Subject: Micro servo for slim wing bays

Hello,

We sell parts for radio-controlled aeroplanes and helicopters through our own web shop, and we need a digital metal-gear micro servo under our name. We expect to sell 20,000 a year. It should be middle-priced: dearer than a plastic-geared servo, but not a contest item.

At 7.4 V it must give 0.57 N m at stall, turn 60° in 0.08 s and hold 0.19 N m for long periods. It runs straight from 4.8 to 8.4 V. Travel is up to 90° each way, with no more than 1° of free play at the horn. The whole servo, lead included, may weigh 21 g.

It has to drop into existing bays. The panel opening is 30.2 x 12.2 mm, with a notch for the lead in the middle of the end nearer the horn. There is 21 mm of depth below the panel, and 37 mm in all. The 2 mm mounting lugs have 4.5 mm holes 36.4 mm apart, slotted 2.8 mm wide to the tips. The output lies on the centre line, 4.7 mm from the middle. Horns have the 25-tooth, 4.8 mm spline and an M2.5 screw. We need at least 220 mm of lead, the universal three-pole receiver plug and the usual 1 to 2 ms pulse.

Most returns come from jammed linkages that burn out the motor, and from stripped teeth. A jam must not kill the servo, and a customer with a small screwdriver should be able to change a gear. We post in thin padded bags, so it must survive a 1 m drop onto a lug. It works inside the airframe, out of the rain but with vibration.

We know that you are a small-gear shop with your own moulding, that your finest hob is module 0.3, and that you can't grind bores under 3 mm. Please design within that.

Regards

## Design

**What the horn asks of the motor**

On a 10 mm horn, 0.57 N m is a pull of 57 N. Turning 60° in 0.08 s is 125 rpm. A brushed iron-cored motor of 10 x 13 mm runs at 36,000 rpm on 7.4 V and stalls at 5.7 mN m and 3.1 A. At 211:1, with the controller holding it to 28,000 rpm, the output turns at 133 rpm: 60° in 0.075 s.

I cap the motor current at 2.5 A, which gives 4.6 mN m. The gears then need an efficiency of 0.57 / (0.0046 x 211) = 59%. I expect about 68% from five greased meshes, so stall should take about 2.2 A. Holding 0.19 N m takes 0.49 A with friction ignored, and heats the winding with 0.49² x 2.4 Ω = 0.58 W.

**Putting the motor in a 12.2 mm slot**

Two walls and some room in the opening leave about 10 mm for the motor. It stands upright at the end away from the output. Laid flat it would save 3 mm of depth, but its first mesh would need a face gear, which an ordinary hob can't cut. The depth isn't needed: upright, the servo reaches 18.3 mm below the lugs.

**Five meshes on four axes**

The cover is about 10 mm wide inside, so a module 0.3 wheel can have 31 teeth and be 9.64 mm across. Four meshes would need 3.8:1 each, which means eight-tooth pinions throughout. On the 1.5 mm pin such a pinion has only 0.24 mm of metal under its teeth; a ten-tooth one has 0.56 mm. So there are five: 7:15, 8:30, 10:31, 11:30 and 10:31.

A pin for every gear would also be too long. Three steps of 6.2 mm make 18.6 mm, and motor and output are only 13.6 mm apart. The gears are stacked instead. The first runs on a 1 mm pin, the second and fourth share a 1.5 mm pin, and the third runs freely on the output's own spindle.

**Teeth that don't strip**

At stall the last mesh carries 0.57 N m / 4.69 mm = 122 N. Over a 3 mm face that is 122 / (3 x 0.3) = 136 MPa, or about 400 MPa at the root with a tooth-form factor of 3. Brass would yield, so both gears are case-hardened 16MnCr5. The fourth mesh is the same steel, the third is 42CrMo4 as sold, and the two fast meshes are brass and bronze. Faces grow from 0.7 to 3 mm along the train.

Each compound gear is a hobbed pinion whose lower teeth are turned down to a stub and pressed into a wheel broached to match. The teeth carry the torque, so the press can be light, 0.01 mm. It still closes the bore a little, and the shop can't grind bores this small, so they are lapped after pressing.

**Holding the output straight**

The output shaft is nickel-plated brass, turned from drawn spline rod, so the spline needs no cutting. Brass would wear as an axle for the third gear, so a hardened 2 mm spindle of 100Cr6 is pressed into its lower end. The spindle runs in a phosphor bronze bush, and a 4 x 8 x 2 ball bearing carries the top.

With the bearing 11.4 mm above the middle of the bush, a stall in the worst direction loads it with at most 57 x 15.0 / 11.4 + 130 x 7.2 / 11.4 = about 157 N, roughly 1.1 times its static rating. The 130 N is the last mesh's 122 N taken along its slanted line of action. A 9 mm bearing would be stronger, but it would take the room of the stop.

**A stop that passes the bearing**

Three teeth of the output gear stand 1.55 mm up as a stop, and meet two lugs in the cover at 95°. The cover is lowered over the bearing, so its lugs must lie outside it. With an 8 mm bearing they overlap the gear's stop by 0.77 mm radially; with a 9 mm one 0.27 mm would remain. At stall torque the stop presses with about 129 N on 1.1 mm² of plastic, near 120 MPa, about what breaks moist PA6-GF30. The controller turns back at 90°, so only a fault or an outside force brings it there.

**Sensing, and surviving a jam**

A potentiometer with 210° of track sits under the output. A sprung flat in its hollow shaft takes up the play on the spindle, and it carries no horn load. A magnetic sensor wouldn't wear, but it costs more and would sit beside the motor's magnet.

The motor's tags and the potentiometer's legs are soldered straight into one board above the lid, so the lead's are the only wires inside. The controller measures motor current through a shunt. After 2 s of stall it falls back to 0.5 A, which cuts the winding's heat from 2.2² x 2.4 = 11.6 W to 0.6 W. The lead leaves through a notch at the end, where a tongue on the lid squeezes each 0.9 mm wire to 0.77 mm.

**Three mouldings**

The case is black PA6-GF30 with 0.8 mm walls and half a degree of draft: a gear cover with the lugs, a middle case with a partition, and a lid. Aluminium has twice the density and would add about 4 g, which breaks the 21 g limit. A tub and one cover would need a loose partition, and so another joint between motor and gears, whose centres may move only 0.02 mm. Here one moulding holds the motor's nose, both pins and the bush.

**Assembly and repair**

The bush is pressed in from above. Potentiometer, motor and board follow from below, with the pinion already on the motor: at 2.93 mm it passes the 3.5 mm nose hole. Then come pins, gears from the lowest up, the output as one unit, both covers and four 1.4 x 20 screws from below. The screws reach 4.2 mm into the gear cover. Taking them out frees the cover, and all gears but the motor's pinion lift off without unsoldering. The spindle's flat lets the output back in one way only.

**Check against the brief**

- Torque of 0.57 N m: met by calculation if the gears reach 59%; to be tested.
- Speed: 0.075 s of the 0.08 s by calculation, at steady speed; the time to start is still to be worked out, and the whole to be tested under inertia.
- Holding 0.19 N m: the current is within the 0.5 A fall-back; the winding's rise, estimated at 50 K, is to be tested.
- Supply of 4.8 to 8.4 V: met; the bridge is rated 20 V, the plug 8.4 V, and the electronics run on 3.3 V. At 4.8 V the motor can draw only 2.0 A, so stall torque and speed are lower there.
- Travel: met, 90° each way.
- Free play: the last mesh gives 0.02 / 4.69 = 0.24°; the total is estimated at 0.75°, to be tested.
- Mass: met, 18.3 g with the lead.
- Panel opening of 30.2 x 12.2 mm: met, 29.8 x 11.9 mm over draft and label.
- Depth of 21 and height of 37 mm: met, 18.3 and 33.5 mm.
- Lugs, output position, spline and horn screw: met; 2 mm lugs with 4.5 mm holes 36.4 mm apart and 2.8 mm slots, output 4.7 mm from the middle, 25 teeth on 4.8 mm, M2.5.
- Lead and plug: met, with 250 mm of lead from the middle of the end nearer the horn.
- Pulse of 1 to 2 ms: to be tested with the controller's program.
- Jams and stripped teeth: to be tested.
- Gear change: met with a PH00 screwdriver for the four compound gears, and for the output gear together with its shaft; missed for the motor's pinion, which is pressed on. For that one, the middle case is sold as a spare with its pins, bush, motor and pinion, potentiometer, board, lead and label fitted, and its current limit already set on a set of test gears. The customer moves the other gears, the output and both covers across with the same screwdriver; the spare will cost a good part of a new servo. Whether that will do is still to be asked of the buyer.
- Drop: 0.018 kg x 9.81 x 1 m = 0.18 J on a lug with a 0.5 mm root radius above but a sharp corner below; the stress there is to be worked out, and the drop to be tested.
- Vibration: to be tested; only friction in the plastic threads holds the screws.
- Shop limits: met; every gear is module 0.3 and no bore is ground.
- Middle price at 20,000 a year: not costed. Lapping the bores is the labour to watch.

Two faults stay open and must be mended before release. The bearing is over its static rating in the worst stall: the output needs a stronger one, and a stop rearranged to clear it. The stop lugs are highly stressed: they need more contact area or a metal insert.

I accept these weak spots: the third pinion has a rim of only 0.5 mm, all five meshes have few teeth in contact, the carbon track wears, and the seams overlap but have no seals.

design.py (build123d, millimetres) builds the pieces and their assembly, and ends with product, the parts list, where each made piece names the folder of its shop programs. Its other words: bodies: what moves as one, the first standing still; joins: how the copies of a body hold; joints: a tree, each at 0 in the pose drawn; couples: gears, screws, belts and cables; cables: drawn only; order: each copy with the way it comes from, and how far; show: about six seconds of the product at work; yearly: how many are made in a year; spec: the ratings, loads, sizes and flows of such a product; drives: what moves each axis; tools: tool points with their payload.

FILE: design.py
"""Digital metal-gear micro servo, 4.8 to 8.4 V: 0.57 N m, 0.08 s per 60 degrees."""

from collections import namedtuple
from math import acos, asin, atan2, cos, degrees, pi, radians, sin, tan

from build123d import *


# Case, heights from its underside
LENGTH, WIDTH, HEIGHT = 29.7, 11.7, 30
CORNER_R, EDGE_R = 1, 0.2
DRAFT = 0.5
LOWER_SEAM, UPPER_SEAM, DECK = 1.1, 16.3, 24.7
LUG_Z, LUG_THICK, LUG_SPAN, LUG_CORNER_R, LUG_ROOT_R = 18.3, 2, 40.8, 0.6, 0.5
LUG_HOLE_D, LUG_HOLE_PITCH, LUG_SLOT = 4.5, 36.4, 2.8
PARTING_PROUD, PARTING_HIGH = 0.05, 0.1
OUTPUT_X, PIN_SPACING = 4.7, 6.2
LOBE_TOP, LOBE_R, LOBE_NOSE_X, LOBE_NOSE_R = 28.2, 6.1, -1.9, 4.4
TURRET_D, TURRET_HOLE_D, TURRET_LIP = 11.2, 6, 0.65
PIN_CAP_D, PIN_CAP_HIGH = 2.5, 0.5
FIELD_X, FIELD_LENGTH, FIELD_WIDTH, FIELD_DEEP = -10.7, 6.6, 9.6, 0.15
DISH_D, DISH_DEEP, PIP_D = 4, 0.25, 0.8
LABEL_LENGTH, LABEL_HIGH, LABEL_THICK, LABEL_Z = 20, 13, 0.1, 9.1

# Inside of the case
WALL, RIB = 0.8, 0.8
SPIGOT_WIDE, SPIGOT_HIGH, SPIGOT_PLAY = 0.7, 0.6, 0.05
LEAD_IN = 0.3
SCREW_X, SCREW_Y, SCREW_BOSS_R = 13.15, 4.15, 1.5
SCREW_POST_R, CLOSED_POST_R = 0.6, 1.8  # open beside the motor, closed all round beside the lead
SCREW_D, SCREW_LENGTH, SCREW_PITCH, SCREW_HEAD_D, SCREW_HEAD_HIGH = 1.4, 20, 0.45, 2, 0.5  # JCIS 10-70 No. 0 pan head
SCREW_HOLE_D, PILOT_D, PILOT_DEEP, RECESS_D, RECESS_DEEP = 1.5, 1.15, 5.5, 2.2, 0.5
CRADLE_DEEP, GLUE_GAP = 7, 0.03

# Gear train from the motor to the output, with synthetic PTFE grease (NLGI 2) on all teeth, bores and thrust faces
MODULE = 0.3
PRESSURE_ANGLE, BACKLASH = 20, 0.01  # off each gear; the shifts give the two fast meshes as much again
Gear = namedtuple("Gear", "teeth shift tip_d")
PINIONS = [Gear(7, 0.55, 2.93), Gear(8, 0.55, 3.25), Gear(10, 0.6, 3.9), Gear(11, 0.75, 4.26), Gear(10, 0.6, 3.9)]
WHEELS = [Gear(15, -0.5, 4.88), Gear(30, -0.64, 9.3), Gear(31, -0.43, 9.64), Gear(30, -0.58, 9.25), Gear(31, -0.43, 9.64)]
FACES = [0.7, 0.9, 1.2, 1.6, 3]
WHEEL_Z = [16.55, 17.6, 18.85, 20.4, 22.65]
PINION_TOP = {1: 18.7, 2: 20.35, 3: 22.3, 4: 25.75}
MOTOR_CENTRES, SHORT_PIN_CENTRES = 3.34, 5.7  # within 0.02: one half of the mould forms the motor's seat and both sockets
STUB_D = {1: 2.6, 2: 3.3, 3: 3.7, 4: 3.3}  # a pinion's teeth, turned down, key it into its wheel
STUB_SHORT = {1: 0, 2: 0, 3: 0.3, 4: 0}  # the bush's collar enters the third wheel, and centres it until the spindle comes
WHEEL_BORE_D = {1: 2.1, 2: 2.7, 3: 3.1, 4: 2.7}
END_PLAY, CLEAR, BREAK = 0.1, 0.05, 0.1  # each column of gears has the end play below it, and as much again above
PRESS, LIGHT_PRESS, BUSH_PRESS, SLIP, RUNNING_PLAY = 0.02, 0.01, 0.03, 0.02, 0.01  # on the diameter, but SLIP on the radius and PRESS at the spindle's flat
MOTOR_PINION_Z, MOTOR_PINION_FACE = 16.4, 1.5
MAIN_PIN_D, MAIN_PIN_LENGTH, MAIN_PIN_Z, MAIN_BOSS_D = 1.5, 11.8, 15.95, 3.2  # needle roller, DIN 5402-3, whose gauge gives the running play
SHORT_PIN_D, SHORT_PIN_LENGTH, SHORT_BOSS_D = 1, 7.8, 2.4  # the same
PIN_END_PLAY, SPIGOT_GAP = 0.3, 4  # the gap in the spigot clears the first wheel

# Output: 25-tooth servo spline, 4.8 across, for a horn with an M2.5 screw
SPLINE_TEETH, SPLINE_D, SPLINE_ROOT_D, SPLINE_LAND = 25, 4.8, 4.35, 0.2  # land: a tip's or root's share of the pitch
SPLINE_Z, TIP_Z, TIP_CHAMFER = 30.5, 33.5, 0.3
NECK_D = 4.3
HORN_SCREW_D, HORN_SCREW_PITCH, HORN_SCREW_DEEP, HORN_DRILL_DEEP, HORN_MOUTH_D = 2.5, 0.45, 5, 5.7, 3  # depths
BEARING_BORE, BEARING_D, BEARING_WIDE, BEARING_LAND_D, BEARING_CAGE_D = 4, 8, 2, 5, 7.1  # MR84
SEAT_D, SEAT_FLATS, HUB_D = 3.6, 3, 4.7
SPINDLE_D, SPINDLE_LENGTH, SPINDLE_FLAT, SPINDLE_FLAT_LENGTH = 2, 15, 0.5, 2.8  # the lower journal; its flat, from the axis
SOCKET_DEEP, SOCKET_PILOT_D = 4, 1.7
WASHER_D, WASHER_THICK = 4, 0.25
STOP_WIDE, STOP_HIGH, STOP_ROOT_R, STOP_CLEAR = 2.25, 1.55, 1.5, 0.15  # three teeth of the output gear stand up as its stop
TRAVEL, STOP_ANGLE, STOP_LUG_ARC = 90, 95, 55  # the controller's range, and where the stop meets a lug of the cover

# Motor
MOTOR_X, MOTOR_D, MOTOR_LENGTH, MOTOR_CAP = -8.9, 10, 13, 1.5
MOTOR_NOSE_D, MOTOR_NOSE_HIGH, MOTOR_TAIL_D, MOTOR_TAIL_HIGH = 3.5, 0.7, 3.4, 1
MOTOR_SHAFT_D, MOTOR_KNURL_D, ROTOR_D, ROTOR_LENGTH = 1, 1.04, 6.6, 8
PEG_Y, PEG_HOLE_D, PEG_HIGH = -3.4, 1.2, 0.6  # one locating hole in its face sets the angle and polarity of the tags
VOLTS, MOTOR_OHMS, LIMIT_AMPS, STALL_TORQUE = 7.4, 2.4, 2.5, 0.57  # the torque at the output, in N m
TAG_Y, TAG_WIDE, TAG_THICK, TAG_SLOT = 3.3, 1.2, 0.3, (1.5, 0.6)

# Potentiometer
POT_LENGTH, POT_WIDTH, POT_HIGH, POT_Z = 9, 7.7, 3.2, 14.3
POT_NOSE_HIGH, POT_BORE_D, POT_HUB_D, POT_SKIN, WIPER_D = 0.5, 2.4, 4, 0.4, 5
LEAF_THICK, LEAF_LENGTH, LEAF_GAP = 0.4, 2.6, 0.3  # the flat of its hollow shaft is a leaf spring
BUSH_D, BUSH_Z, BUSH_BOSS_TOP, BUSH_FLANGE_D, BUSH_FLANGE, BUSH_COLLAR_D = 3.6, 14.9, 17, 4.4, 0.3, 2.8
HOOK_WIDE, HOOK_THICK, HOOK_BARB, HOOK_HIGH = 1.8, 0.45, 0.35, 0.9
POT_RIB_PITCH, POT_RIB_DEEP, POT_GRIP = 6.4, 2.8, 0.04  # the ribs that hold its body, and how far each presses into it
LEG_X, LEG_PITCH, LEG_WIDE, LEG_TIP, LEG_THICK, LEG_HOLE_D = 9.3, 1.6, 1.1, 0.5, 0.3, 0.8

# Board and lead
BOARD_LENGTH, BOARD_WIDTH, BOARD_THICK, BOARD_CORNER_R, BOARD_CHAMFER, BOARD_HOLE_D = 24.4, 9.6, 0.8, 1, 2.6, 3.7
TAIL_PROUD, BOARD_CLEAR = 0.5, 0.15
WIRE_D, WIRE_BEND_R, LEAD_Z = 0.9, 2.7, 3.6  # the lead leaves on the centre line
WIRE_HOLE_D, WIRE_HOLE_X, WIRE_HOLE_PITCH = 0.7, 11.1, 1.6
TONGUE_WIDE, WIRE_PINCHED = 1.3, 0.77  # the notch squeezes each wire to this height
PLUG_LENGTH, PLUG_WIDTH, PLUG_THICK, PLUG_PITCH = 14, 7.9, 2.6, 2.54  # universal receiver plug for 0.64 square pins

# Worked out
SLOPE = tan(radians(DRAFT))
FLARE = SLOPE * (UPPER_SEAM - LOWER_SEAM) / 2
PARTITION_Z = UPPER_SEAM - WALL
DECK_CEILING = DECK - FIELD_DEEP - WALL
LOBE_CEILING = LOBE_TOP - WALL
BEARING_Z = HEIGHT - TURRET_LIP - BEARING_WIDE
BOARD_TOP = PARTITION_Z - MOTOR_LENGTH
BOARD_Z = BOARD_TOP - BOARD_THICK
SCREW_PLACES = [(i * SCREW_X, j * SCREW_Y) for i in (-1, 1) for j in (-1, 1)]
WHEEL_TOP = [z + face for z, face in zip(WHEEL_Z, FACES)]
PINION_Z = {stage: WHEEL_Z[stage - 1] + short for stage, short in STUB_SHORT.items()}
PINION_BORE_D = [MOTOR_SHAFT_D, SHORT_PIN_D, MAIN_PIN_D, SPINDLE_D, MAIN_PIN_D]
SPINDLE_Z = WHEEL_Z[4] + SOCKET_DEEP - SPINDLE_LENGTH
WIRE_HOLES = [(WIRE_HOLE_X, k * WIRE_HOLE_PITCH) for k in (-1, 1, 0)]  # ground, supply, signal
RATIOS = [wheel.teeth / pinion.teeth for pinion, wheel in zip(PINIONS, WHEELS)]
MAIN_PIN_X = OUTPUT_X - PIN_SPACING
MOTOR_SPAN = MAIN_PIN_X - MOTOR_X
SHORT_PIN_ANGLE = acos((MOTOR_CENTRES ** 2 + MOTOR_SPAN**2 - SHORT_PIN_CENTRES ** 2) / (2 * MOTOR_CENTRES * MOTOR_SPAN))
SHORT_PIN = (MOTOR_X + MOTOR_CENTRES * cos(SHORT_PIN_ANGLE), MOTOR_CENTRES * sin(SHORT_PIN_ANGLE))
AXES = [(MOTOR_X, 0), SHORT_PIN, (MAIN_PIN_X, 0), (OUTPUT_X, 0), (MAIN_PIN_X, 0), (OUTPUT_X, 0)]
UP = (Align.CENTER, Align.CENTER, Align.MIN)
DOWN = (Align.CENTER, Align.CENTER, Align.MAX)


def level(z):
    return Plane.XY.offset(z)


def polar(radius, angle):
    return radius * cos(angle), radius * sin(angle)


def toothed(gear, outside_d=None):
    """The outline of an involute gear, with a tooth on +X."""
    alpha, step = radians(PRESSURE_ANGLE), 2 * pi / gear.teeth
    pitch_r, tip = MODULE * gear.teeth / 2, (outside_d or gear.tip_d) / 2
    base, root = pitch_r * cos(alpha), pitch_r + MODULE * (gear.shift - 1.25)
    foot, thick = max(root, base), MODULE * (pi / 2 + 2 * gear.shift * tan(alpha)) - BACKLASH

    def flank(side, radius, middle=0):
        roll = acos(min(1, base / radius))
        return polar(radius, middle + side * (thick / (2 * pitch_r) + tan(alpha) - alpha - tan(roll) + roll))

    with BuildLine(mode=Mode.PRIVATE) as tooth:
        for side in (-1, 1):
            points = [flank(side, foot + (tip - foot) * (k / 4) ** 2) for k in range(5)]
            ThreePointArc(*points[:3])
            ThreePointArc(*points[2:])
            if foot > root:
                Line(flank(side, root), flank(side, foot))
        ThreePointArc(flank(-1, tip), (tip, 0), flank(1, tip))
        ThreePointArc(flank(1, root), polar(root, step / 2), flank(-1, root, step))
    with BuildSketch(mode=Mode.PRIVATE) as outline:
        make_face([edge.rotate(Axis.Z, degrees(k * step)) for k in range(gear.teeth) for edge in tooth.edges()])
    return outline.sketch


def spline_outline():
    corners = [(d / 2, middle + side * SPLINE_LAND / 2) for d, middle in ((SPLINE_D, 0), (SPLINE_ROOT_D, 0.5)) for side in (-1, 1)]
    with BuildSketch(mode=Mode.PRIVATE) as outline:
        Polygon(*(polar(r, 2 * pi * (k + share) / SPLINE_TEETH) for k in range(SPLINE_TEETH) for r, share in corners), align=None)
    return outline.sketch


def two_flats(diameter, flats):
    with BuildSketch(mode=Mode.PRIVATE) as outline:
        Circle(diameter / 2)
        Rectangle(2 * diameter, flats, mode=Mode.INTERSECT)
    return outline.sketch


def case_outline(inset):
    with BuildSketch(mode=Mode.PRIVATE) as outline:
        RectangleRounded(LENGTH - 2 * inset, WIDTH - 2 * inset, max(CORNER_R - inset, 0.4))
    return outline.sketch


def screw_bosses(radius, ends=(-1, 1)):
    """The corners that the screws go into, at the motor's end (-1) and the lead's (1)."""
    with BuildSketch(mode=Mode.PRIVATE) as outline:
        with Locations([(end * (SCREW_X + WALL), side * (SCREW_Y + WALL)) for end in ends for side in (-1, 1)]):
            RectangleRounded(2 * (radius + WALL), 2 * (radius + WALL), radius)
    return outline.sketch


def chamber_outline(inset):
    with BuildSketch(mode=Mode.PRIVATE) as outline:
        add(case_outline(inset))
        add(screw_bosses(SCREW_BOSS_R + inset - WALL), mode=Mode.SUBTRACT)
    return outline.sketch


def lobe_outline(inset):
    """An egg round the output gear and the last pinion."""
    lean = pi / 2 + asin((LOBE_R - LOBE_NOSE_R) / (OUTPUT_X - LOBE_NOSE_X))
    big, small = LOBE_R - inset, LOBE_NOSE_R - inset
    (bx, by), (sx, sy) = polar(big, lean), polar(small, lean)
    with BuildSketch(mode=Mode.PRIVATE) as outline:
        with BuildLine():
            back = ThreePointArc((OUTPUT_X + bx, -by), (OUTPUT_X + big, 0), (OUTPUT_X + bx, by))
            nose = ThreePointArc((LOBE_NOSE_X + sx, sy), (LOBE_NOSE_X - small, 0), (LOBE_NOSE_X + sx, -sy))
            Line(back @ 1, nose @ 0)
            Line(nose @ 1, back @ 0)
        make_face()
    return outline.sketch


def drafted(outline, start, end):
    """A prism between two heights that narrows by the mould's draft away from the first."""
    with BuildPart(mode=Mode.PRIVATE) as prism:
        with BuildSketch(Plane(origin=(0, 0, start), x_dir=(1, 0, 0), z_dir=(0, 0, end - start))):
            add(outline)
        extrude(amount=abs(end - start), taper=DRAFT)
    return prism.part


def socket(diameter, deep, mouth=LEAD_IN):
    """A hole that runs up from z = 0, with a lead-in at its mouth."""
    with BuildPart(mode=Mode.PRIVATE) as hole:
        Cylinder(diameter / 2, deep, align=UP)
        Cone(diameter / 2 + mouth * tan(radians(30)), diameter / 2, mouth, align=UP)
    return hole.part


def make_gear_cover():
    with BuildPart() as lobe:
        add(drafted(lobe_outline(0), DECK_CEILING, LOBE_TOP))
        add(drafted(case_outline(0), LUG_Z, LOBE_TOP), mode=Mode.INTERSECT)
        fillet(lobe.edges().group_by(Axis.Z)[-1], EDGE_R)
    with BuildPart() as chamber:
        with Locations((0, 0, UPPER_SEAM)):
            Box(LENGTH, WIDTH, DECK_CEILING - UPPER_SEAM, align=UP)
        add(drafted(lobe_outline(WALL), DECK_CEILING, LOBE_CEILING))
        add(drafted(case_outline(WALL), UPPER_SEAM, LOBE_CEILING), mode=Mode.INTERSECT)
        add(drafted(screw_bosses(SCREW_BOSS_R + SLOPE * (DECK_CEILING - UPPER_SEAM)), DECK_CEILING, UPPER_SEAM), mode=Mode.SUBTRACT)
    with BuildPart() as stop_lug:
        with BuildSketch(Plane.XZ) as section:
            with Locations((BEARING_D / 2 + CLEAR, WHEEL_TOP[4] + STOP_CLEAR)):
                Rectangle(LOBE_R - BEARING_D / 2 - WALL + EDGE_R, LOBE_CEILING + LEAD_IN - WHEEL_TOP[4], align=Align.MIN)
            chamfer(section.vertices().group_by(Axis.Y)[0].sort_by(Axis.X)[0], EDGE_R)
        revolve(axis=Axis.Z, revolution_arc=STOP_LUG_ARC)
        Box(LENGTH, STOP_WIDE, HEIGHT, align=UP, mode=Mode.SUBTRACT)
    stop_lug = stop_lug.part.rotate(Axis.Z, STOP_ANGLE)
    with BuildPart() as cover:
        add(drafted(case_outline(0), LUG_Z, DECK))
        fillet(cover.edges().group_by(Axis.Z)[-1], EDGE_R)
        add(drafted(case_outline(0), LUG_Z, UPPER_SEAM))
        chamfer(cover.edges().group_by(Axis.Z)[0], BREAK)
        # The mould's parting line runs round at the underside of the lugs
        add(drafted(case_outline(-PARTING_PROUD), LUG_Z, LUG_Z + PARTING_HIGH))
        # Mounting lugs, each with a hole that a slot opens to the tip
        with BuildSketch(mode=Mode.PRIVATE) as lugs:
            RectangleRounded(LUG_SPAN, WIDTH, LUG_CORNER_R)
        add(drafted(lugs.sketch, LUG_Z, LUG_Z + LUG_THICK))
        with BuildSketch(Plane.XZ):
            with Locations((0, LUG_Z + LUG_THICK)):
                Rectangle(LENGTH + 2 * LUG_ROOT_R - BREAK, LUG_ROOT_R, align=(Align.CENTER, Align.MIN))
            with Locations((0, LUG_Z + LUG_THICK + LUG_ROOT_R)):
                with GridLocations(LENGTH + 2 * LUG_ROOT_R - BREAK, 0, 2, 1):
                    Circle(LUG_ROOT_R, mode=Mode.SUBTRACT)
        extrude(amount=WIDTH / 2 - CORNER_R, both=True)
        with BuildSketch(level(LUG_Z)):
            with GridLocations(LUG_HOLE_PITCH, 0, 2, 1):
                Circle(LUG_HOLE_D / 2)
            with GridLocations(LUG_SPAN, 0, 2, 1):
                Rectangle(LUG_SPAN - LUG_HOLE_PITCH, LUG_SLOT)
        extrude(amount=LUG_THICK, mode=Mode.SUBTRACT)
        # Lobe, turret and the cap over the main pin
        add(lobe.part)
        with Locations((OUTPUT_X, 0, LOBE_TOP)):
            Cone(TURRET_D / 2, TURRET_D / 2 - SLOPE * (HEIGHT - LOBE_TOP), HEIGHT - LOBE_TOP, align=UP)
        fillet(cover.edges().group_by(Axis.Z)[-1], EDGE_R)
        with Locations((MAIN_PIN_X, 0, LOBE_TOP)):
            Cylinder(PIN_CAP_D / 2, PIN_CAP_HIGH, align=UP)
        # Sunk field over the motor, with its dish and pip; the gate lies at a lug's tip
        with BuildSketch(level(DECK)):
            with Locations((FIELD_X, 0)):
                RectangleRounded(FIELD_LENGTH, FIELD_WIDTH, EDGE_R)
        extrude(amount=-FIELD_DEEP, mode=Mode.SUBTRACT)
        dish_r = (DISH_D**2 / 4 + DISH_DEEP**2) / (2 * DISH_DEEP)
        with BuildSketch(Plane.XZ):
            with Locations((FIELD_X, DECK - FIELD_DEEP - DISH_DEEP)):
                Circle(dish_r, align=(Align.CENTER, Align.MIN))
                Rectangle(DISH_D, DISH_DEEP, align=Align.MIN, mode=Mode.INTERSECT)
        revolve(axis=Axis((FIELD_X, 0, 0), (0, 0, 1)), mode=Mode.SUBTRACT)
        with Locations((FIELD_X, 0, DECK - PIP_D / 2)):
            Sphere(PIP_D / 2)
        # Gear chamber
        add(chamber.part, mode=Mode.SUBTRACT)
        with Locations((FIELD_X, 0, DECK_CEILING)):
            Cone(DISH_D / 4, DISH_D / 2, DISH_DEEP, align=DOWN)
        with Locations([(*place, UPPER_SEAM) for place in SCREW_PLACES]):
            add(socket(PILOT_D, PILOT_DEEP), mode=Mode.SUBTRACT)
        # Seat that slides over the bearing, and the lugs that the output gear's stop meets
        with Locations((OUTPUT_X, 0, LOBE_CEILING)):
            add(socket(BEARING_D + RUNNING_PLAY, HEIGHT - TURRET_LIP - LOBE_CEILING), mode=Mode.SUBTRACT)
            Cylinder(TURRET_HOLE_D / 2, HEIGHT - LOBE_CEILING, align=UP, mode=Mode.SUBTRACT)
        with Locations((OUTPUT_X, 0, 0)):
            add([stop_lug, stop_lug.mirror(Plane.XZ)])
        # Upper sockets of both gear pins, a push fit that locates the cover, and a rib that keeps the first gear down
        for place, boss_d, foot, ceiling, pin_d, pin_top in (
            (AXES[1], SHORT_BOSS_D, WHEEL_TOP[3] + 4 * END_PLAY, DECK_CEILING, SHORT_PIN_D, PARTITION_Z + SHORT_PIN_LENGTH),
            (AXES[2], MAIN_BOSS_D, PINION_TOP[4] + CLEAR, LOBE_CEILING, MAIN_PIN_D, MAIN_PIN_Z + MAIN_PIN_LENGTH),
        ):
            with Locations((*place, foot)):
                Cylinder(boss_d / 2, ceiling + BREAK - foot, align=UP)
                add(socket(pin_d - RUNNING_PLAY, pin_top + PIN_END_PLAY - foot), mode=Mode.SUBTRACT)
        rib_from, rib_to = SHORT_PIN[1] + SHORT_PIN_D / 2 + EDGE_R, WIDTH / 2 - WALL / 2
        with BuildSketch(mode=Mode.PRIVATE) as rib:
            Rectangle(RIB + BREAK, rib_to - rib_from)
        with Locations((SHORT_PIN[0] - EDGE_R, (rib_from + rib_to) / 2)):
            add(drafted(rib.sketch, DECK_CEILING, PINION_TOP[1] + END_PLAY))
    return cover.part


def make_middle_case():
    with BuildPart() as spigot:
        with BuildSketch(level(UPPER_SEAM)):
            add(chamber_outline(WALL + SPIGOT_PLAY))
        extrude(amount=SPIGOT_HIGH)
        chamfer(spigot.edges().group_by(Axis.Z)[-1], EDGE_R)
        with BuildSketch(level(UPPER_SEAM)):
            add(chamber_outline(WALL + SPIGOT_PLAY + SPIGOT_WIDE))
            with Locations(SHORT_PIN):
                Rectangle(SPIGOT_GAP, WIDTH / 2)
        extrude(amount=SPIGOT_HIGH, mode=Mode.SUBTRACT)
    with BuildPart() as room:
        add(drafted(case_outline(WALL - FLARE), LOWER_SEAM, PARTITION_Z))
        add(drafted(screw_bosses(SCREW_POST_R, [-1]), PARTITION_Z, LOWER_SEAM), mode=Mode.SUBTRACT)
        add(drafted(screw_bosses(CLOSED_POST_R, [1]), PARTITION_Z, LOWER_SEAM), mode=Mode.SUBTRACT)
        with Locations([(*place, PARTITION_Z) for place in SCREW_PLACES]):
            Cone(SCREW_HOLE_D / 2 + SLOPE * (PARTITION_Z - LOWER_SEAM), SCREW_HOLE_D / 2, PARTITION_Z - LOWER_SEAM, align=DOWN)
    pocket_r = MOTOR_D / 2 + GLUE_GAP
    with BuildPart() as cradle:
        with Locations((MOTOR_X, 0, PARTITION_Z)):
            Cone(pocket_r + WALL + SLOPE * CRADLE_DEEP, pocket_r + WALL + 2 * SLOPE * CRADLE_DEEP, CRADLE_DEEP, align=DOWN)
            Box(MOTOR_D, WIDTH - WALL, CRADLE_DEEP, align=(Align.MIN, Align.CENTER, Align.MAX), mode=Mode.INTERSECT)
    with BuildPart() as peg:
        Cylinder((PEG_HOLE_D - CLEAR) / 2, PEG_HIGH, align=DOWN)
        chamfer(peg.edges().group_by(Axis.Z)[0], EDGE_R)
    with BuildPart() as pot_rib:
        with BuildSketch(mode=Mode.PRIVATE) as section:
            with Locations((0, POT_WIDTH / 2 - POT_GRIP - SLOPE * (PARTITION_Z - POT_Z))):
                Rectangle(RIB, (WIDTH - POT_WIDTH - WALL) / 2, align=(Align.CENTER, Align.MIN))
        add(drafted(section.sketch, PARTITION_Z, PARTITION_Z - POT_RIB_DEEP))
        chamfer(pot_rib.edges().group_by(Axis.Z)[0].sort_by(Axis.Y)[-1], LEAD_IN)
    with BuildPart() as case:
        add(drafted(case_outline(-FLARE), LOWER_SEAM, UPPER_SEAM))
        chamfer(case.edges().group_by(Axis.Z)[-1], BREAK)
        # Room for motor, potentiometer and board; each screw runs in a channel through a filled corner
        add(room.part, mode=Mode.SUBTRACT)
        with Locations((MAIN_PIN_X, 0, MAIN_PIN_Z - WALL)):
            Cylinder(MAIN_BOSS_D / 2 + EDGE_R, WALL, align=UP)
        add(cradle.part)
        with Locations((MOTOR_X, 0, PARTITION_Z)):
            Cone(pocket_r + SLOPE * (PARTITION_Z - LOWER_SEAM), pocket_r, PARTITION_Z - LOWER_SEAM, align=DOWN, mode=Mode.SUBTRACT)
        with Locations((MOTOR_X, PEG_Y, PARTITION_Z)):
            add(peg.part)
        # Four ribs grip the potentiometer's sides, so that the wiper's drag can't rock it
        with Locations((OUTPUT_X, 0)):
            with GridLocations(POT_RIB_PITCH, 0, 2, 1):
                add([pot_rib.part, pot_rib.part.mirror(Plane.XZ)])
        # Spigot, ribs and bosses on the partition
        add(spigot.part)
        with BuildSketch(level(UPPER_SEAM)):
            with Locations((MAIN_PIN_X, 0)):
                Rectangle(RIB, WIDTH - 2 * WALL - SPIGOT_WIDE)
                Rectangle(PIN_SPACING, RIB, align=(Align.MIN, Align.CENTER))
        extrude(amount=SPIGOT_HIGH)
        for place, boss_d, top, pin_d, pin_z in (
            (AXES[1], SHORT_BOSS_D, WHEEL_Z[0] - END_PLAY, SHORT_PIN_D, PARTITION_Z),  # the short pin stands on the motor's face
            (AXES[2], MAIN_BOSS_D, WHEEL_Z[1] - END_PLAY, MAIN_PIN_D, MAIN_PIN_Z),
        ):
            with Locations(Location((*place, top), (180, 0, 0))):
                Cylinder(boss_d / 2, top - UPPER_SEAM, align=UP)
                add(socket(pin_d - RUNNING_PLAY, top - pin_z, EDGE_R), mode=Mode.SUBTRACT)
        with Locations((OUTPUT_X, 0, POT_Z)):
            Cylinder(BUSH_D / 2 + WALL + EDGE_R, BUSH_BOSS_TOP - POT_Z, align=UP)
            add(socket(BUSH_D, BUSH_BOSS_TOP - POT_Z, EDGE_R), mode=Mode.SUBTRACT)
        with Locations(Location((OUTPUT_X, 0, BUSH_BOSS_TOP), (180, 0, 0))):
            add(socket(BUSH_D, WALL, EDGE_R), mode=Mode.SUBTRACT)
        # Holes for the motor's nose (a push fit), the screws and the potentiometer's hooks
        with Locations((MOTOR_X, 0, PARTITION_Z)):
            add(socket(MOTOR_NOSE_D, WALL), mode=Mode.SUBTRACT)
        with Locations([(*place, PARTITION_Z) for place in SCREW_PLACES]):
            Cylinder(SCREW_HOLE_D / 2, WALL, align=UP, mode=Mode.SUBTRACT)
        with BuildSketch(level(PARTITION_Z)):
            with Locations((OUTPUT_X, 0)):
                with GridLocations(0, POT_WIDTH - HOOK_THICK + HOOK_BARB, 1, 2):
                    Rectangle(HOOK_WIDE + 2 * CLEAR, HOOK_THICK + HOOK_BARB + 2 * CLEAR)
        extrude(amount=WALL, mode=Mode.SUBTRACT)
        # Notch for the lead
        with BuildSketch(Plane.YZ.offset(LENGTH / 2 - WALL / 2)):
            with Locations((0, LOWER_SEAM)):
                Rectangle(TONGUE_WIDE + 2 * SPIGOT_PLAY, LEAD_Z - WIRE_PINCHED / 2 - LOWER_SEAM, align=(Align.CENTER, Align.MIN))
                Rectangle(WIRE_D, LEAD_Z + 2.5 * WIRE_PINCHED - LOWER_SEAM, align=(Align.CENTER, Align.MIN))
        extrude(amount=WALL, both=True, mode=Mode.SUBTRACT)
    return case.part


def make_bottom_cover():
    inset = WALL - FLARE + SPIGOT_PLAY
    with BuildPart() as lid:
        add(drafted(case_outline(-FLARE), LOWER_SEAM, 0))
        fillet(lid.edges().group_by(Axis.Z)[0], EDGE_R)
        chamfer(lid.edges().group_by(Axis.Z)[-1], BREAK)
        # Spigot in four lengths, which also backs the board
        with BuildSketch(level(LOWER_SEAM)):
            add(case_outline(inset))
        extrude(amount=BOARD_Z - BOARD_CLEAR - LOWER_SEAM)
        chamfer(lid.edges().group_by(Axis.Z)[-1], EDGE_R)
        with BuildSketch(level(LOWER_SEAM)):
            add(case_outline(inset + WALL))
            add(screw_bosses(SCREW_BOSS_R - LEAD_IN, [-1]))
            add(screw_bosses(CLOSED_POST_R, [1]))
        extrude(amount=BOARD_Z, mode=Mode.SUBTRACT)
        with BuildSketch(level(WALL)):
            add(case_outline(inset + WALL))
            add(screw_bosses(CLOSED_POST_R), mode=Mode.SUBTRACT)
        extrude(amount=BOARD_Z, mode=Mode.SUBTRACT)
        # Tongue that pinches the lead
        with Locations((LENGTH / 2 + FLARE - BREAK, 0, LOWER_SEAM)):
            Box(WALL + BREAK, TONGUE_WIDE, LEAD_Z - WIRE_PINCHED / 2 - LOWER_SEAM, align=(Align.MAX, Align.CENTER, Align.MIN))
        # Sunk screw heads
        with Locations(SCREW_PLACES):
            Cylinder(RECESS_D / 2, RECESS_DEEP, align=UP, mode=Mode.SUBTRACT)
            Cylinder(SCREW_HOLE_D / 2, BOARD_Z, align=UP, mode=Mode.SUBTRACT)
    return lid.part


def make_label():
    with BuildPart() as label:
        with BuildSketch():
            RectangleRounded(LABEL_LENGTH, LABEL_HIGH, LEAD_IN)
        extrude(amount=LABEL_THICK)
    return label.part


def pinion(stage):
    """The pinion of a compound gear. z = 0 is its lower end. Its bore is brought to size once the wheel is on."""
    shoulder = FACES[stage - 1] - STUB_SHORT[stage]
    with BuildPart() as part:
        with BuildSketch():
            add(toothed(PINIONS[stage]))
        extrude(amount=PINION_TOP[stage] - PINION_Z[stage])
        with BuildSketch(Plane.XZ):
            stub_r, outside = STUB_D[stage] / 2, PINIONS[stage].tip_d
            Polygon((stub_r - BREAK, 0), (outside, 0), (outside, shoulder), (stub_r, shoulder), (stub_r, BREAK), align=None)
        revolve(axis=Axis.Z, mode=Mode.SUBTRACT)
        Hole(PINION_BORE_D[stage] / 2)
    return part.part


def wheel(stage):
    """The wheel of a compound gear, broached to take the stub of its pinion."""
    with BuildPart() as part:
        with BuildSketch():
            add(toothed(WHEELS[stage - 1]))
            add(toothed(PINIONS[stage], STUB_D[stage] - LIGHT_PRESS), mode=Mode.SUBTRACT)
            Circle(WHEEL_BORE_D[stage] / 2, mode=Mode.SUBTRACT)
        extrude(amount=FACES[stage - 1])
    return part.part


def make_motor_pinion():
    with BuildPart() as part:
        with BuildSketch():
            add(toothed(PINIONS[0]))
            Circle(PINION_BORE_D[0] / 2, mode=Mode.SUBTRACT)
        extrude(amount=MOTOR_PINION_FACE)
    return part.part


def make_first_wheel():
    return wheel(1)


def make_first_pinion():
    return pinion(1)


def make_second_wheel():
    return wheel(2)


def make_second_pinion():
    return pinion(2)


def make_third_wheel():
    return wheel(3)


def make_third_pinion():
    return pinion(3)


def make_fourth_wheel():
    return wheel(4)


def make_fourth_pinion():
    return pinion(4)


def make_output_gear():
    with BuildSketch() as stop:
        Circle(HUB_D / 2)
        Rectangle(WHEELS[4].tip_d, STOP_WIDE, align=(Align.MIN, Align.CENTER))
        fillet(stop.vertices().filter_by_position(Axis.X, 0, HUB_D / 2), STOP_ROOT_R)
    with BuildPart() as gear:
        with BuildSketch():
            add(toothed(WHEELS[4]))
        extrude(amount=FACES[4] + STOP_HIGH)
        with BuildSketch(level(FACES[4])):
            Circle(WHEELS[4].tip_d)
            add(stop.sketch, mode=Mode.SUBTRACT)
        extrude(amount=STOP_HIGH, mode=Mode.SUBTRACT)
        Cylinder(HUB_D / 2, BEARING_Z - WHEEL_Z[4], align=UP)
        with BuildSketch():
            add(two_flats(SEAT_D, SEAT_FLATS))
        extrude(amount=BEARING_Z - WHEEL_Z[4], mode=Mode.SUBTRACT)
        with Locations((0, 0, BEARING_Z - WHEEL_Z[4])):
            CounterSinkHole(SEAT_FLATS / 2, SEAT_D / 2 + BREAK, counter_sink_angle=90)
    return gear.part


def make_output_shaft():
    """z = 0 is the lower end, flush with the output gear."""
    seat_top, neck, spline, tip = (z - WHEEL_Z[4] for z in (BEARING_Z, BEARING_Z + BEARING_WIDE, SPLINE_Z, TIP_Z))
    with BuildPart() as shaft:
        with BuildSketch(Plane.XZ):
            Polygon(
                (0, 0), ((SEAT_D + LIGHT_PRESS) / 2, 0), ((SEAT_D + LIGHT_PRESS) / 2, seat_top), (BEARING_BORE / 2, seat_top), (BEARING_BORE / 2, neck),
                (NECK_D / 2, neck), (NECK_D / 2, spline), (SPLINE_D / 2, spline), (SPLINE_D / 2, tip), (0, tip), align=None,
            )
        revolve(axis=Axis.Z)
        chamfer(shaft.edges().filter_by(GeomType.CIRCLE).group_by(Axis.Z)[-1], TIP_CHAMFER)
        chamfer(shaft.edges().filter_by(GeomType.CIRCLE).group_by(Axis.Z)[0], LEAD_IN)
        with BuildSketch(level(spline)):
            Circle(SPLINE_D)
            add(spline_outline(), mode=Mode.SUBTRACT)
        extrude(amount=tip - spline, mode=Mode.SUBTRACT)
        # Flats for the gear, and the socket whose step the spindle is pressed against
        with GridLocations(0, SEAT_FLATS + LIGHT_PRESS + SEAT_D, 1, 2):
            Box(SEAT_D, SEAT_D, seat_top, align=UP, mode=Mode.SUBTRACT)
        add(socket(SPINDLE_D, SOCKET_DEEP), mode=Mode.SUBTRACT)
        Hole(SOCKET_PILOT_D / 2)
        # Thread for the horn screw
        with Locations((0, 0, tip)):
            CounterSinkHole(HORN_SCREW_D / 2, HORN_MOUTH_D / 2, HORN_SCREW_DEEP, 90)
            Hole((HORN_SCREW_D - HORN_SCREW_PITCH) / 2, HORN_DRILL_DEEP)
    return shaft.part


def make_output_spindle():
    """The output's lower journal and the third gear's axle. Its one flat, ground to size, lies below the bush, and only turns the potentiometer."""
    with BuildPart() as spindle:
        Cylinder((SPINDLE_D - RUNNING_PLAY) / 2, SPINDLE_LENGTH, align=UP)
        chamfer(spindle.edges().group_by(Axis.Z)[0], LEAD_IN)
        with Locations((0, 0, SPINDLE_LENGTH)):
            Cylinder((SPINDLE_D + LIGHT_PRESS) / 2, SOCKET_DEEP, align=DOWN)
        chamfer(spindle.edges().group_by(Axis.Z)[-1], BREAK)
        with BuildSketch(Plane.XZ):
            Polygon(
                (SPINDLE_FLAT - LEAD_IN, 0), (SPINDLE_D, 0), (SPINDLE_D, SPINDLE_FLAT_LENGTH),
                (SPINDLE_FLAT, SPINDLE_FLAT_LENGTH), (SPINDLE_FLAT, LEAD_IN), align=None,
            )
        extrude(amount=SPINDLE_D, both=True, mode=Mode.SUBTRACT)
    return spindle.part


def make_lower_bush():
    """Carries the output's spindle; the third gear stands on its collar. The seat is drawn as turned; a straight knurl, raised on it, grips the case."""
    length = PINION_Z[3] - END_PLAY - BUSH_Z
    with BuildPart() as bush:
        Cylinder((BUSH_D + BUSH_PRESS) / 2, BUSH_BOSS_TOP - BUSH_Z, align=UP)
        chamfer(bush.edges().group_by(Axis.Z)[0], EDGE_R)
        with Locations((0, 0, BUSH_BOSS_TOP - BUSH_Z)):
            Cylinder(BUSH_FLANGE_D / 2, BUSH_FLANGE, align=UP)
        Cylinder(BUSH_COLLAR_D / 2, length, align=UP)
        Hole(SPINDLE_D / 2)
        add(socket(SPINDLE_D, LEAD_IN), mode=Mode.SUBTRACT)
    return bush.part


def needle(diameter, length):
    with BuildPart() as pin:
        Cylinder((diameter - RUNNING_PLAY) / 2, length, align=UP)
        chamfer(pin.edges().filter_by(GeomType.CIRCLE), BREAK)
    return pin.part


def make_main_pin():
    return needle(MAIN_PIN_D, MAIN_PIN_LENGTH)


def make_short_pin():
    return needle(SHORT_PIN_D, SHORT_PIN_LENGTH)


def make_bearing_inner_ring():
    with BuildPart() as ring:
        Cylinder(BEARING_LAND_D / 2, BEARING_WIDE, align=UP)
        chamfer(ring.edges().filter_by(GeomType.CIRCLE), CLEAR)
        Hole(BEARING_BORE / 2)
    return ring.part


def make_bearing_outer_ring():
    with BuildPart() as ring:  # balls and cage are drawn as part of it
        Cylinder(BEARING_D / 2, BEARING_WIDE, align=UP)
        chamfer(ring.edges().filter_by(GeomType.CIRCLE), BREAK)
        with Locations((0, 0, 0), (0, 0, BEARING_WIDE)):
            Cylinder(BEARING_CAGE_D / 2, 2 * EDGE_R, mode=Mode.SUBTRACT)  # the cage lies below the faces
        Hole(BEARING_LAND_D / 2 + SLIP)
    return ring.part


def make_thrust_washer():
    with BuildPart() as washer:
        Cylinder(WASHER_D / 2, WASHER_THICK, align=UP)
        Hole(SPINDLE_D / 2)
    return washer.part


def make_motor_can():
    """z = 0 is the front face."""
    with BuildPart() as can:
        Cylinder(MOTOR_D / 2, MOTOR_LENGTH - MOTOR_CAP, align=DOWN)
        fillet(can.edges().group_by(Axis.Z)[-1], 2 * EDGE_R)
        Cylinder(MOTOR_D / 2 - TAIL_PROUD, MOTOR_LENGTH, align=DOWN)  # the plastic brush cap keeps the can off the board
        Cylinder(MOTOR_NOSE_D / 2, MOTOR_NOSE_HIGH, align=UP)
        with Locations((0, PEG_Y, 0)):
            Hole(PEG_HOLE_D / 2, PEG_HIGH + EDGE_R)
        with Locations((0, 0, -MOTOR_LENGTH)):
            Cylinder(MOTOR_TAIL_D / 2, MOTOR_TAIL_HIGH, align=DOWN)
            with GridLocations(0, 2 * TAG_Y, 1, 2):
                Box(TAG_WIDE, TAG_THICK, BOARD_THICK + TAIL_PROUD, align=DOWN)
        with Locations((0, 0, -MOTOR_CAP)):
            Cylinder(ROTOR_D / 2 + EDGE_R, ROTOR_LENGTH + MOTOR_CAP, align=DOWN, mode=Mode.SUBTRACT)
        with Locations((0, 0, MOTOR_NOSE_HIGH)):
            Hole(MOTOR_SHAFT_D / 2 + SLIP, MOTOR_NOSE_HIGH + MOTOR_LENGTH + CLEAR)
    return can.part


def make_motor_rotor():
    with BuildPart() as rotor:
        with Locations((0, 0, -MOTOR_CAP - EDGE_R)):
            Cylinder(ROTOR_D / 2, ROTOR_LENGTH, align=DOWN)
            with PolarLocations(ROTOR_D / 2, 3):
                Box(ROTOR_D / 2, WALL, ROTOR_LENGTH, align=DOWN, mode=Mode.SUBTRACT)  # three poles
        Cylinder(MOTOR_SHAFT_D / 2, MOTOR_LENGTH, align=DOWN)
        Cylinder(MOTOR_SHAFT_D / 2, MOTOR_PINION_Z - PARTITION_Z, align=UP)
        with Locations((0, 0, MOTOR_PINION_Z - PARTITION_Z)):
            Cylinder(MOTOR_KNURL_D / 2, MOTOR_PINION_FACE, align=UP)  # a straight knurl, drawn at its tips
        chamfer(rotor.edges().group_by(Axis.Z)[-1], BREAK)
    return rotor.part


def make_potentiometer_body():
    """z = 0 is the face that lies against the bush's boss."""
    arm_y, catch = POT_WIDTH / 2 - HOOK_THICK, UPPER_SEAM + END_PLAY - POT_Z
    with BuildPart() as body:
        with BuildSketch():
            RectangleRounded(POT_LENGTH, POT_WIDTH, CORNER_R / 2)
        extrude(amount=-POT_HIGH)
        with GridLocations(0, POT_WIDTH, 1, 2):
            Box(HOOK_WIDE + WALL, 2 * (HOOK_THICK + HOOK_BARB), POT_HIGH - HOOK_THICK, align=DOWN, mode=Mode.SUBTRACT)
        with BuildSketch(Plane.YZ):
            Polygon(
                (arm_y, -POT_HIGH), (POT_WIDTH / 2, -POT_HIGH), (POT_WIDTH / 2, catch + HOOK_HIGH), (arm_y + BREAK, catch + HOOK_HIGH),
                (arm_y - HOOK_BARB, catch + BREAK), (arm_y - HOOK_BARB, catch), (arm_y, catch), align=None,
            )
            mirror(about=Plane.YZ)
        extrude(amount=HOOK_WIDE / 2, both=True)
        Cylinder(BUSH_D / 2 - END_PLAY, POT_NOSE_HIGH, align=UP)
        Hole(POT_BORE_D / 2)
        with Locations((0, 0, -POT_HIGH / 2)):
            Cylinder(POT_HUB_D / 2 + CLEAR, POT_HIGH - 2 * POT_SKIN, mode=Mode.SUBTRACT)
            Cylinder(WIPER_D / 2 + CLEAR, WALL + 2 * CLEAR, mode=Mode.SUBTRACT)
        # Three legs, bent down from its side, whose shoulders stand on the board
        with GridLocations(0, LEG_PITCH, 1, 3):
            with Locations((LEG_X - OUTPUT_X, 0, WALL - POT_HIGH)):
                Box(LEG_THICK, LEG_WIDE, POT_Z - POT_HIGH + WALL - BOARD_TOP, align=DOWN)
                Box(LEG_THICK, LEG_TIP, POT_Z - POT_HIGH + WALL - BOARD_Z + TAIL_PROUD, align=DOWN)
    return body.part


def make_potentiometer_shaft():
    """A hollow shaft that floats in the body. Its leaf presses on the spindle's flat, so it turns without play and takes no thrust."""
    flat, high = SPINDLE_FLAT - PRESS, POT_HIGH - 2 * (POT_SKIN + CLEAR)
    with BuildSketch() as bore:
        Circle(SPINDLE_D / 2)
        with Locations((flat, 0)):
            Rectangle(SPINDLE_D, SPINDLE_D, align=(Align.MIN, Align.CENTER), mode=Mode.SUBTRACT)
    with BuildPart() as shaft:
        with Locations((0, 0, -POT_HIGH / 2)):
            Cylinder(POT_HUB_D / 2, high)
            Cylinder(WIPER_D / 2, WALL)  # wiper carrier
        with BuildSketch():
            add(bore.sketch)
        extrude(amount=-POT_HIGH, mode=Mode.SUBTRACT)
        chamfer(shaft.faces().sort_by(Axis.Z)[-1].inner_wires()[0].edges(), LEAD_IN)
        with Locations((flat + LEAF_THICK + LEAF_GAP / 2, 0, 0)):
            Box(LEAF_GAP, LEAF_LENGTH, POT_HIGH, align=DOWN, mode=Mode.SUBTRACT)
    return shaft.part


def make_board():
    with BuildPart() as board:
        with BuildSketch() as outline:
            Rectangle(BOARD_LENGTH, BOARD_WIDTH)
            fillet(outline.vertices().group_by(Axis.X)[0], BOARD_CORNER_R)
            chamfer(outline.vertices().group_by(Axis.X)[-1], BOARD_CHAMFER)
            with Locations((MOTOR_X, 0)):
                Circle(BOARD_HOLE_D / 2, mode=Mode.SUBTRACT)
                with GridLocations(0, 2 * TAG_Y, 1, 2):
                    SlotOverall(*TAG_SLOT, mode=Mode.SUBTRACT)
            with Locations((LEG_X, 0)):
                with GridLocations(0, LEG_PITCH, 1, 3):
                    Circle(LEG_HOLE_D / 2, mode=Mode.SUBTRACT)
            with Locations(WIRE_HOLES):
                Circle(WIRE_HOLE_D / 2, mode=Mode.SUBTRACT)
        extrude(amount=BOARD_THICK)
    return board.part


def make_case_screw():
    with BuildPart() as screw:
        Cylinder(SCREW_HEAD_D / 2, SCREW_HEAD_HIGH, align=UP)
        fillet(screw.edges().group_by(Axis.Z)[-1], EDGE_R)
        with Locations((0, 0, SCREW_HEAD_HIGH)):
            with PolarLocations(0, 2, angular_range=180):
                Box(SCREW_D, LEAD_IN, SCREW_HEAD_HIGH - BREAK, align=DOWN, mode=Mode.SUBTRACT)
        Cylinder(SCREW_D / 2, SCREW_LENGTH, align=DOWN)
        chamfer(screw.edges().group_by(Axis.Z)[0], EDGE_R)
    return screw.part


def make_plug():
    """The wires enter at x = 0; the sockets open toward +X."""
    with BuildPart() as plug:
        Box(PLUG_LENGTH, PLUG_WIDTH, PLUG_THICK, align=(Align.MIN, Align.CENTER, Align.MIN))
        chamfer(plug.edges().filter_by(Axis.X).group_by(Axis.Z)[-1], LEAD_IN)  # the bevelled edges key it
        with GridLocations(0, PLUG_PITCH, 1, 3):
            with Locations((0, 0, PLUG_THICK / 2)):
                Box(PLUG_THICK, PLUG_PITCH - WALL, PLUG_THICK - WALL, mode=Mode.SUBTRACT)
            with Locations((PLUG_LENGTH, 0, PLUG_THICK / 2)):
                Box(PLUG_LENGTH, WALL, WALL, mode=Mode.SUBTRACT)
            with Locations((PLUG_LENGTH / 2 - PLUG_THICK / 2, 0, PLUG_THICK)):
                Box(PLUG_THICK, PLUG_PITCH / 2, WALL, mode=Mode.SUBTRACT)
    return plug.part


def gear_turns():
    """The angle at which each gear stands, so that its teeth lie in the gaps of the next."""
    turns = [0]
    for stage in range(4, -1, -1):
        (x0, y0), (x1, y1) = AXES[stage + 1], AXES[stage]
        line = degrees(atan2(y1 - y0, x1 - x0))
        turns.insert(0, (line + 180 + 180 / PINIONS[stage].teeth - (turns[0] - line) * RATIOS[stage]) % 360)
    return turns


TURNS = gear_turns()


def on_axis(number, z):
    return Location((*AXES[number], z), TURNS[number])


COIL_X, COIL_Y, COIL_STRAIGHT, COIL_R, COIL_PITCH, COIL_HALF_TURNS = 7, 21, 9, 10.5, 1, 6
PLUG_PLACE = Location((COIL_X + 5.5, COIL_Y + 0.5, 0), 180)


def wire(number):
    """The way of one wire from its hole in the board, through the notch and round the coil to the plug."""
    z, pinched, lying = LEAD_Z + number * WIRE_D, LEAD_Z + number * WIRE_PINCHED, (number + 0.5) * WIRE_D
    wall, hole = LENGTH / 2 + FLARE, (*WIRE_HOLES[number], BOARD_TOP)
    chord = (Vector(wall - WALL, 0, pinched) - Vector(hole)).normalized()
    way = [
        (hole, tuple(2 * chord.X * chord - Vector(1, 0, 0))),
        ((wall - WALL, 0, pinched), (1, 0, 0)),
        ((wall - WALL / 2, 0, pinched), (1, 0, 0)),
        ((wall - WALL / 2 + WIRE_BEND_R, WIRE_BEND_R, z), (0, 1, 0)),
    ]
    for quarter in range(2 * COIL_HALF_TURNS):
        angle, radius = quarter * pi / 2, COIL_R - COIL_PITCH * quarter / 4
        dx, dy = polar(radius, angle)
        for side in ((1,), (1, -1), (-1,), (-1, 1))[quarter % 4]:
            way.append(((COIL_X + side * COIL_STRAIGHT / 2 + dx, COIL_Y + dy, lying), (-sin(angle), cos(angle), 0)))
    way.append((tuple((PLUG_PLACE * Pos(0, (1 - number) * PLUG_PITCH, PLUG_THICK / 2)).position), (-1, 0, 0)))
    return [["case", list(point), list(heading)] for point, heading in way]

if __name__ == "__main__":
    screw = make_case_screw()
    assembly = Compound(children=[
        Location((0, 0, 0)) * make_middle_case(),  # Middle case-1
        Location((0, 0, 0)) * make_gear_cover(),  # Gear cover-1
        Location((0, 0, 0)) * make_bottom_cover(),  # Bottom cover-1
        Location((0, -WIDTH / 2 - FLARE + SLOPE * (LABEL_Z - LOWER_SEAM), LABEL_Z), (90 - DRAFT, 0, 0)) * make_label(),  # Label-1
        *[Location((*place, RECESS_DEEP), (180, 0, 0)) * screw for place in SCREW_PLACES],  # Case screw
        Location((*AXES[0], PARTITION_Z)) * make_motor_can(),  # Motor can-1
        on_axis(0, PARTITION_Z) * make_motor_rotor(),  # Motor rotor-1
        on_axis(0, MOTOR_PINION_Z) * make_motor_pinion(),  # Motor pinion-1
        Location((*AXES[1], PARTITION_Z)) * make_short_pin(),  # Short pin-1
        Location((*AXES[2], MAIN_PIN_Z)) * make_main_pin(),  # Main pin-1
        on_axis(1, WHEEL_Z[0]) * make_first_wheel(),  # First wheel-1
        on_axis(1, PINION_Z[1]) * make_first_pinion(),  # First pinion-1
        on_axis(2, WHEEL_Z[1]) * make_second_wheel(),  # Second wheel-1
        on_axis(2, PINION_Z[2]) * make_second_pinion(),  # Second pinion-1
        on_axis(3, WHEEL_Z[2]) * make_third_wheel(),  # Third wheel-1
        on_axis(3, PINION_Z[3]) * make_third_pinion(),  # Third pinion-1
        on_axis(4, WHEEL_Z[3]) * make_fourth_wheel(),  # Fourth wheel-1
        on_axis(4, PINION_Z[4]) * make_fourth_pinion(),  # Fourth pinion-1
        on_axis(5, PINION_TOP[3]) * make_thrust_washer(),  # Thrust washer-1
        on_axis(5, WHEEL_Z[4]) * make_output_gear(),  # Output gear-1
        on_axis(5, WHEEL_Z[4]) * make_output_shaft(),  # Output shaft-1
        on_axis(5, SPINDLE_Z) * make_output_spindle(),  # Output spindle-1
        on_axis(5, BEARING_Z) * make_bearing_inner_ring(),  # Bearing inner ring-1
        on_axis(5, BEARING_Z) * make_bearing_outer_ring(),  # Bearing outer ring-1
        on_axis(5, BUSH_Z) * make_lower_bush(),  # Lower bush-1
        on_axis(5, POT_Z) * make_potentiometer_body(),  # Potentiometer body-1
        on_axis(5, POT_Z) * make_potentiometer_shaft(),  # Potentiometer shaft-1
        Location((0, 0, BOARD_Z)) * make_board(),  # Board-1
        PLUG_PLACE * make_plug(),  # Plug-1
    ])

MOTOR = "brushed iron-core DC motor 10 x 13, neodymium magnet, locating hole, shaft 1 with knurled end, 7.4 V, 36000 rpm, stall 5.7 mN m at 3.1 A"
POTENTIOMETER = "servo potentiometer 9 mm, 5k linear, 210 deg, snap-in, hollow shaft with a sprung flat for a D-shaft 2 x 1.5"
BEARING = "ball bearing MR84 4 x 8 x 2, greased"
STAGES = ["motor", "first gear", "second gear", "third gear", "fourth gear", "output"]
PINION_COPIES = ["Motor pinion-1", "First pinion-1", "Second pinion-1", "Third pinion-1", "Fourth pinion-1"]
WHEEL_COPIES = ["First wheel-1", "Second wheel-1", "Third wheel-1", "Fourth wheel-1", "Output gear-1"]
FROM_ABOVE, FROM_BELOW = [0, 0, 1], [0, 0, -1]

product = {
    "name": "Digital metal-gear micro servo",
    "yearly": 20000,
    "pieces": {
        "Gear cover": {"folder": "gear_cover", "material": "PA6-GF30", "finish": "black plastic"},
        "Middle case": {"folder": "middle_case", "material": "PA6-GF30", "finish": "black plastic"},
        "Bottom cover": {"folder": "bottom_cover", "material": "PA6-GF30", "finish": "black plastic"},
        "Label": {"folder": "label", "material": "PET", "finish": "#242628 plastic"},
        "Motor pinion": {"folder": "motor_pinion", "material": "brass C360", "finish": "brass"},
        "First wheel": {"folder": "first_wheel", "material": "brass C360", "finish": "brass"},
        "First pinion": {"folder": "first_pinion", "material": "phosphor bronze", "finish": "bronze"},
        "Second wheel": {"folder": "second_wheel", "material": "brass C360", "finish": "brass"},
        "Second pinion": {"folder": "second_pinion", "material": "alloy steel 42CrMo4", "finish": "steel"},
        "Third wheel": {"folder": "third_wheel", "material": "alloy steel 42CrMo4", "finish": "steel"},
        "Third pinion": {"folder": "third_pinion", "material": "case-hardening steel 16MnCr5", "finish": "steel"},
        "Fourth wheel": {"folder": "fourth_wheel", "material": "case-hardening steel 16MnCr5", "finish": "steel"},
        "Fourth pinion": {"folder": "fourth_pinion", "material": "case-hardening steel 16MnCr5", "finish": "steel"},
        "Output gear": {"folder": "output_gear", "material": "case-hardening steel 16MnCr5", "finish": "steel"},
        "Output shaft": {"folder": "output_shaft", "material": "brass C360", "finish": "nickel"},
        "Output spindle": {"folder": "output_spindle", "material": "bearing steel 100Cr6", "finish": "ground steel"},
        "Lower bush": {"folder": "lower_bush", "material": "phosphor bronze", "finish": "bronze"},
        "Board": {"folder": "board", "material": "FR4", "finish": "green"},
        "Main pin": {"bought": "hardened needle roller 1.5 x 11.8, DIN 5402-3, gauge -8/-10 um", "material": "hardened steel, 60 HRC", "finish": "ground steel", "grams": 0.16},
        "Short pin": {"bought": "hardened needle roller 1 x 7.8, DIN 5402-3, gauge -8/-10 um", "material": "hardened steel, 60 HRC", "finish": "ground steel", "grams": 0.05},
        "Bearing inner ring": {"bought": BEARING, "material": "bearing steel", "finish": "chrome", "grams": 0.1},
        "Bearing outer ring": {"bought": BEARING, "material": "bearing steel", "finish": "steel", "grams": 0.27},
        "Thrust washer": {"bought": "nylon thrust washer (polyslider) 2 x 4 x 0.25", "material": "PA6", "finish": "white plastic", "grams": 0.002},
        "Motor can": {"bought": MOTOR, "material": "steel, nickel plated", "finish": "nickel", "grams": 3.4},
        "Motor rotor": {"bought": MOTOR, "material": "steel", "finish": "copper", "grams": 1.4},
        "Potentiometer body": {"bought": POTENTIOMETER, "material": "acetal (POM)", "finish": "#2fa866 plastic", "grams": 0.55},
        "Potentiometer shaft": {"bought": POTENTIOMETER, "material": "acetal (POM)", "finish": "white plastic", "grams": 0.05},
        "Case screw": {
            "bought": "thread-forming screw for plastics 1.4 x 20, pan head, cross recess PH00", "material": "steel", "finish": "blackened steel", "grams": 0.22,
            "threads": [{"male": True, "d": SCREW_D, "pitch": -SCREW_PITCH, "from": [0, 0, PILOT_DEEP - SCREW_LENGTH], "to": [0, 0, -SCREW_LENGTH]}],
        },
        "Plug": {"bought": "receiver plug of the 250 mm supply lead, universal, 3 poles at 2.54 mm, 8.4 V DC, 3 A", "material": "PA6", "finish": "black plastic", "grams": 0.4},
    },
    "bodies": {
        "case": ["Middle case-1"],
        "output": ["Output shaft-1", "Output spindle-1", "Output gear-1", "Bearing inner ring-1", "Potentiometer shaft-1", "Thrust washer-1"],  # the washer floats on the spindle
        **{STAGES[k]: [WHEEL_COPIES[k - 1], PINION_COPIES[k]] for k in range(1, 5)},
        "motor": ["Motor rotor-1", "Motor pinion-1"],
    },
    # The gear pins are a push fit, shut in between their sockets, and need no join. The bearing's outer ring slides into the cover, up to its lip.
    "joins": [
        ["Label-1", "Middle case-1", "glue"],
        ["Motor can-1", "Middle case-1", "glue"],  # the peg takes its torque, and board and lid back it
        ["Potentiometer body-1", "Middle case-1", "snap"],
        ["Lower bush-1", "Middle case-1", "press"],
        ["Board-1", "Motor can-1", "solder"],
        ["Board-1", "Potentiometer body-1", "solder"],
        ["Motor pinion-1", "Motor rotor-1", "press"],
        *[[WHEEL_COPIES[k - 1], PINION_COPIES[k], "press"] for k in range(1, 5)],
        ["Bearing inner ring-1", "Output shaft-1", "press"],  # the nickel makes the journal 0.006 tight (k5); neck and hub hold the ring between them
        ["Output gear-1", "Output shaft-1", "press"],  # the flats carry the torque, and washer and bearing keep it in place
        ["Output spindle-1", "Output shaft-1", "press"],  # clocked by its flat, toward the stop
        ["Potentiometer shaft-1", "Output spindle-1", "press"],  # on the leaf alone: it slides in with about 4 N
    ],
    "joints": [
        {"name": "output", "type": "hinge", "on": "case", "moves": "output", "at": [*AXES[5], BEARING_Z], "axis": [0, 0, 1], "range": [-TRAVEL, TRAVEL]},
        *[{"name": STAGES[k], "type": "hinge", "on": "case", "moves": STAGES[k], "at": [*AXES[k], WHEEL_Z[k]], "axis": [0, 0, 1]} for k in range(4, -1, -1)],
    ],
    "couples": [{"follows": STAGES[k], "drive": STAGES[k + 1], "ratio": -RATIOS[k], "between": [PINION_COPIES[k], WHEEL_COPIES[k]]} for k in range(4, -1, -1)],
    # The final test sets each servo's limit of motor current to the peak torque, about 2.2 A, and stores its reading at 0.5 A; the rated torque it holds for long.
    # The controller sums the square of the current, starts from its own temperature, and after 2 s of stall falls back to 0.5 A.
    "drives": [{"joint": "output", "by": ["Motor can-1", "Motor rotor-1"], "rated": round(STALL_TORQUE / 3, 2), "peak": STALL_TORQUE, "speed": 750, "brake": False}],
    "tools": [{"on": "Output shaft-1", "at": [OUTPUT_X, 0, TIP_Z], "payload_kg": 1.9}],  # the rated torque's pull on a horn of 10 mm, set at the spline
    # Rails: 4.8 to 8.4 V from the receiver by the lead's red and brown wires (28 AWG, plug 3 A), 2.5 A at most; 3.3 V, 50 mA from the board's regulator.
    # Motor: the board's interlocked MOSFET bridge (20 V, 5 A; coast, forward, reverse, brake); its two tags are soldered into the board.
    # Motor current: a 30 milliohm shunt under the bridge, to an analogue input of the controller, which limits it.
    # Potentiometer: across 3.3 V, wiper to the controller's analogue input; its three legs are soldered into the board.
    # Command pulse: the orange wire, through 1k to the controller. No holding brake, fan or stop button: without the supply the drive stops.
    "cables": [{"d": WIRE_D, "finish": f"{colour} plastic", "through": wire(k)} for k, colour in enumerate(("#5a3420", "#c8201c", "#f08018"))],
    "order": [
        {"put": ["Middle case-1"]},
        {"put": ["Lower bush-1"], "from": FROM_ABOVE, "travel": 5},
        {"put": ["Potentiometer body-1", "Potentiometer shaft-1"], "from": FROM_BELOW, "travel": 18},
        {"group": "motor", "steps": [{"put": ["Motor can-1", "Motor rotor-1"]}, {"put": ["Motor pinion-1"], "from": FROM_ABOVE, "travel": 4}]},
        {"put": ["@motor"], "from": FROM_BELOW, "travel": 20},
        {"put": ["Board-1"], "from": FROM_BELOW, "travel": 4},
        {"put": ["Main pin-1", "Short pin-1"], "from": FROM_ABOVE, "travel": 5},
        # Each gear is pressed together, has its bore brought to size, and is greased before it goes on
        *[step for k in range(1, 5) for step in (
            {"group": STAGES[k], "steps": [{"put": [WHEEL_COPIES[k - 1]]}, {"put": [PINION_COPIES[k]], "from": FROM_ABOVE, "travel": 4}]},
            {"put": [f"@{STAGES[k]}"], "from": FROM_ABOVE, "travel": 12},
        )],
        {"group": "output", "steps": [
            {"put": ["Output shaft-1"]},
            {"put": ["Output spindle-1"], "from": FROM_BELOW, "travel": 5},
            {"put": ["Bearing inner ring-1", "Bearing outer ring-1"], "from": FROM_BELOW, "travel": 19},  # pressed by its inner ring
            {"put": ["Output gear-1"], "from": FROM_BELOW, "travel": 17},
            {"put": ["Thrust washer-1"], "from": FROM_BELOW, "travel": 12},  # grease holds it on
        ]},
        {"put": ["@output"], "from": FROM_ABOVE, "travel": 17},  # with the potentiometer at neutral
        {"put": ["Gear cover-1"], "from": FROM_ABOVE, "travel": 19},
        {"put": ["Bottom cover-1"], "from": FROM_BELOW, "travel": 4},
        {"put": [f"Case screw-{k}" for k in range(1, 5)], "from": FROM_BELOW, "travel": 22},
        {"put": ["Label-1"], "from": [0, -1, 0], "travel": 5},
        {"put": ["Plug-1"], "from": FROM_ABOVE, "travel": 5},  # it comes on the lead, which is soldered to the board before that goes in
    ],
    "show": [
        {"move": {"output": 60}, "seconds": 1},
        {"move": {"output": -60}, "seconds": 1.5},
        {"move": {"output": TRAVEL}, "seconds": 1.5},
        {"move": {"output": -TRAVEL}, "seconds": 1.5},
        {"move": {"output": 0}, "seconds": 1},
    ],
    "spec": {
        "grams": 18.3,  # with the lead
        "volts": VOLTS, "watts": round(VOLTS * LIMIT_AMPS), "size": [LUG_SPAN, None, TIP_Z],
        "mates": [["Output shaft-1", f"M{HORN_SCREW_D}"]], "loads": [{"joint": "output", "newton_metres": STALL_TORQUE}],
    },
}
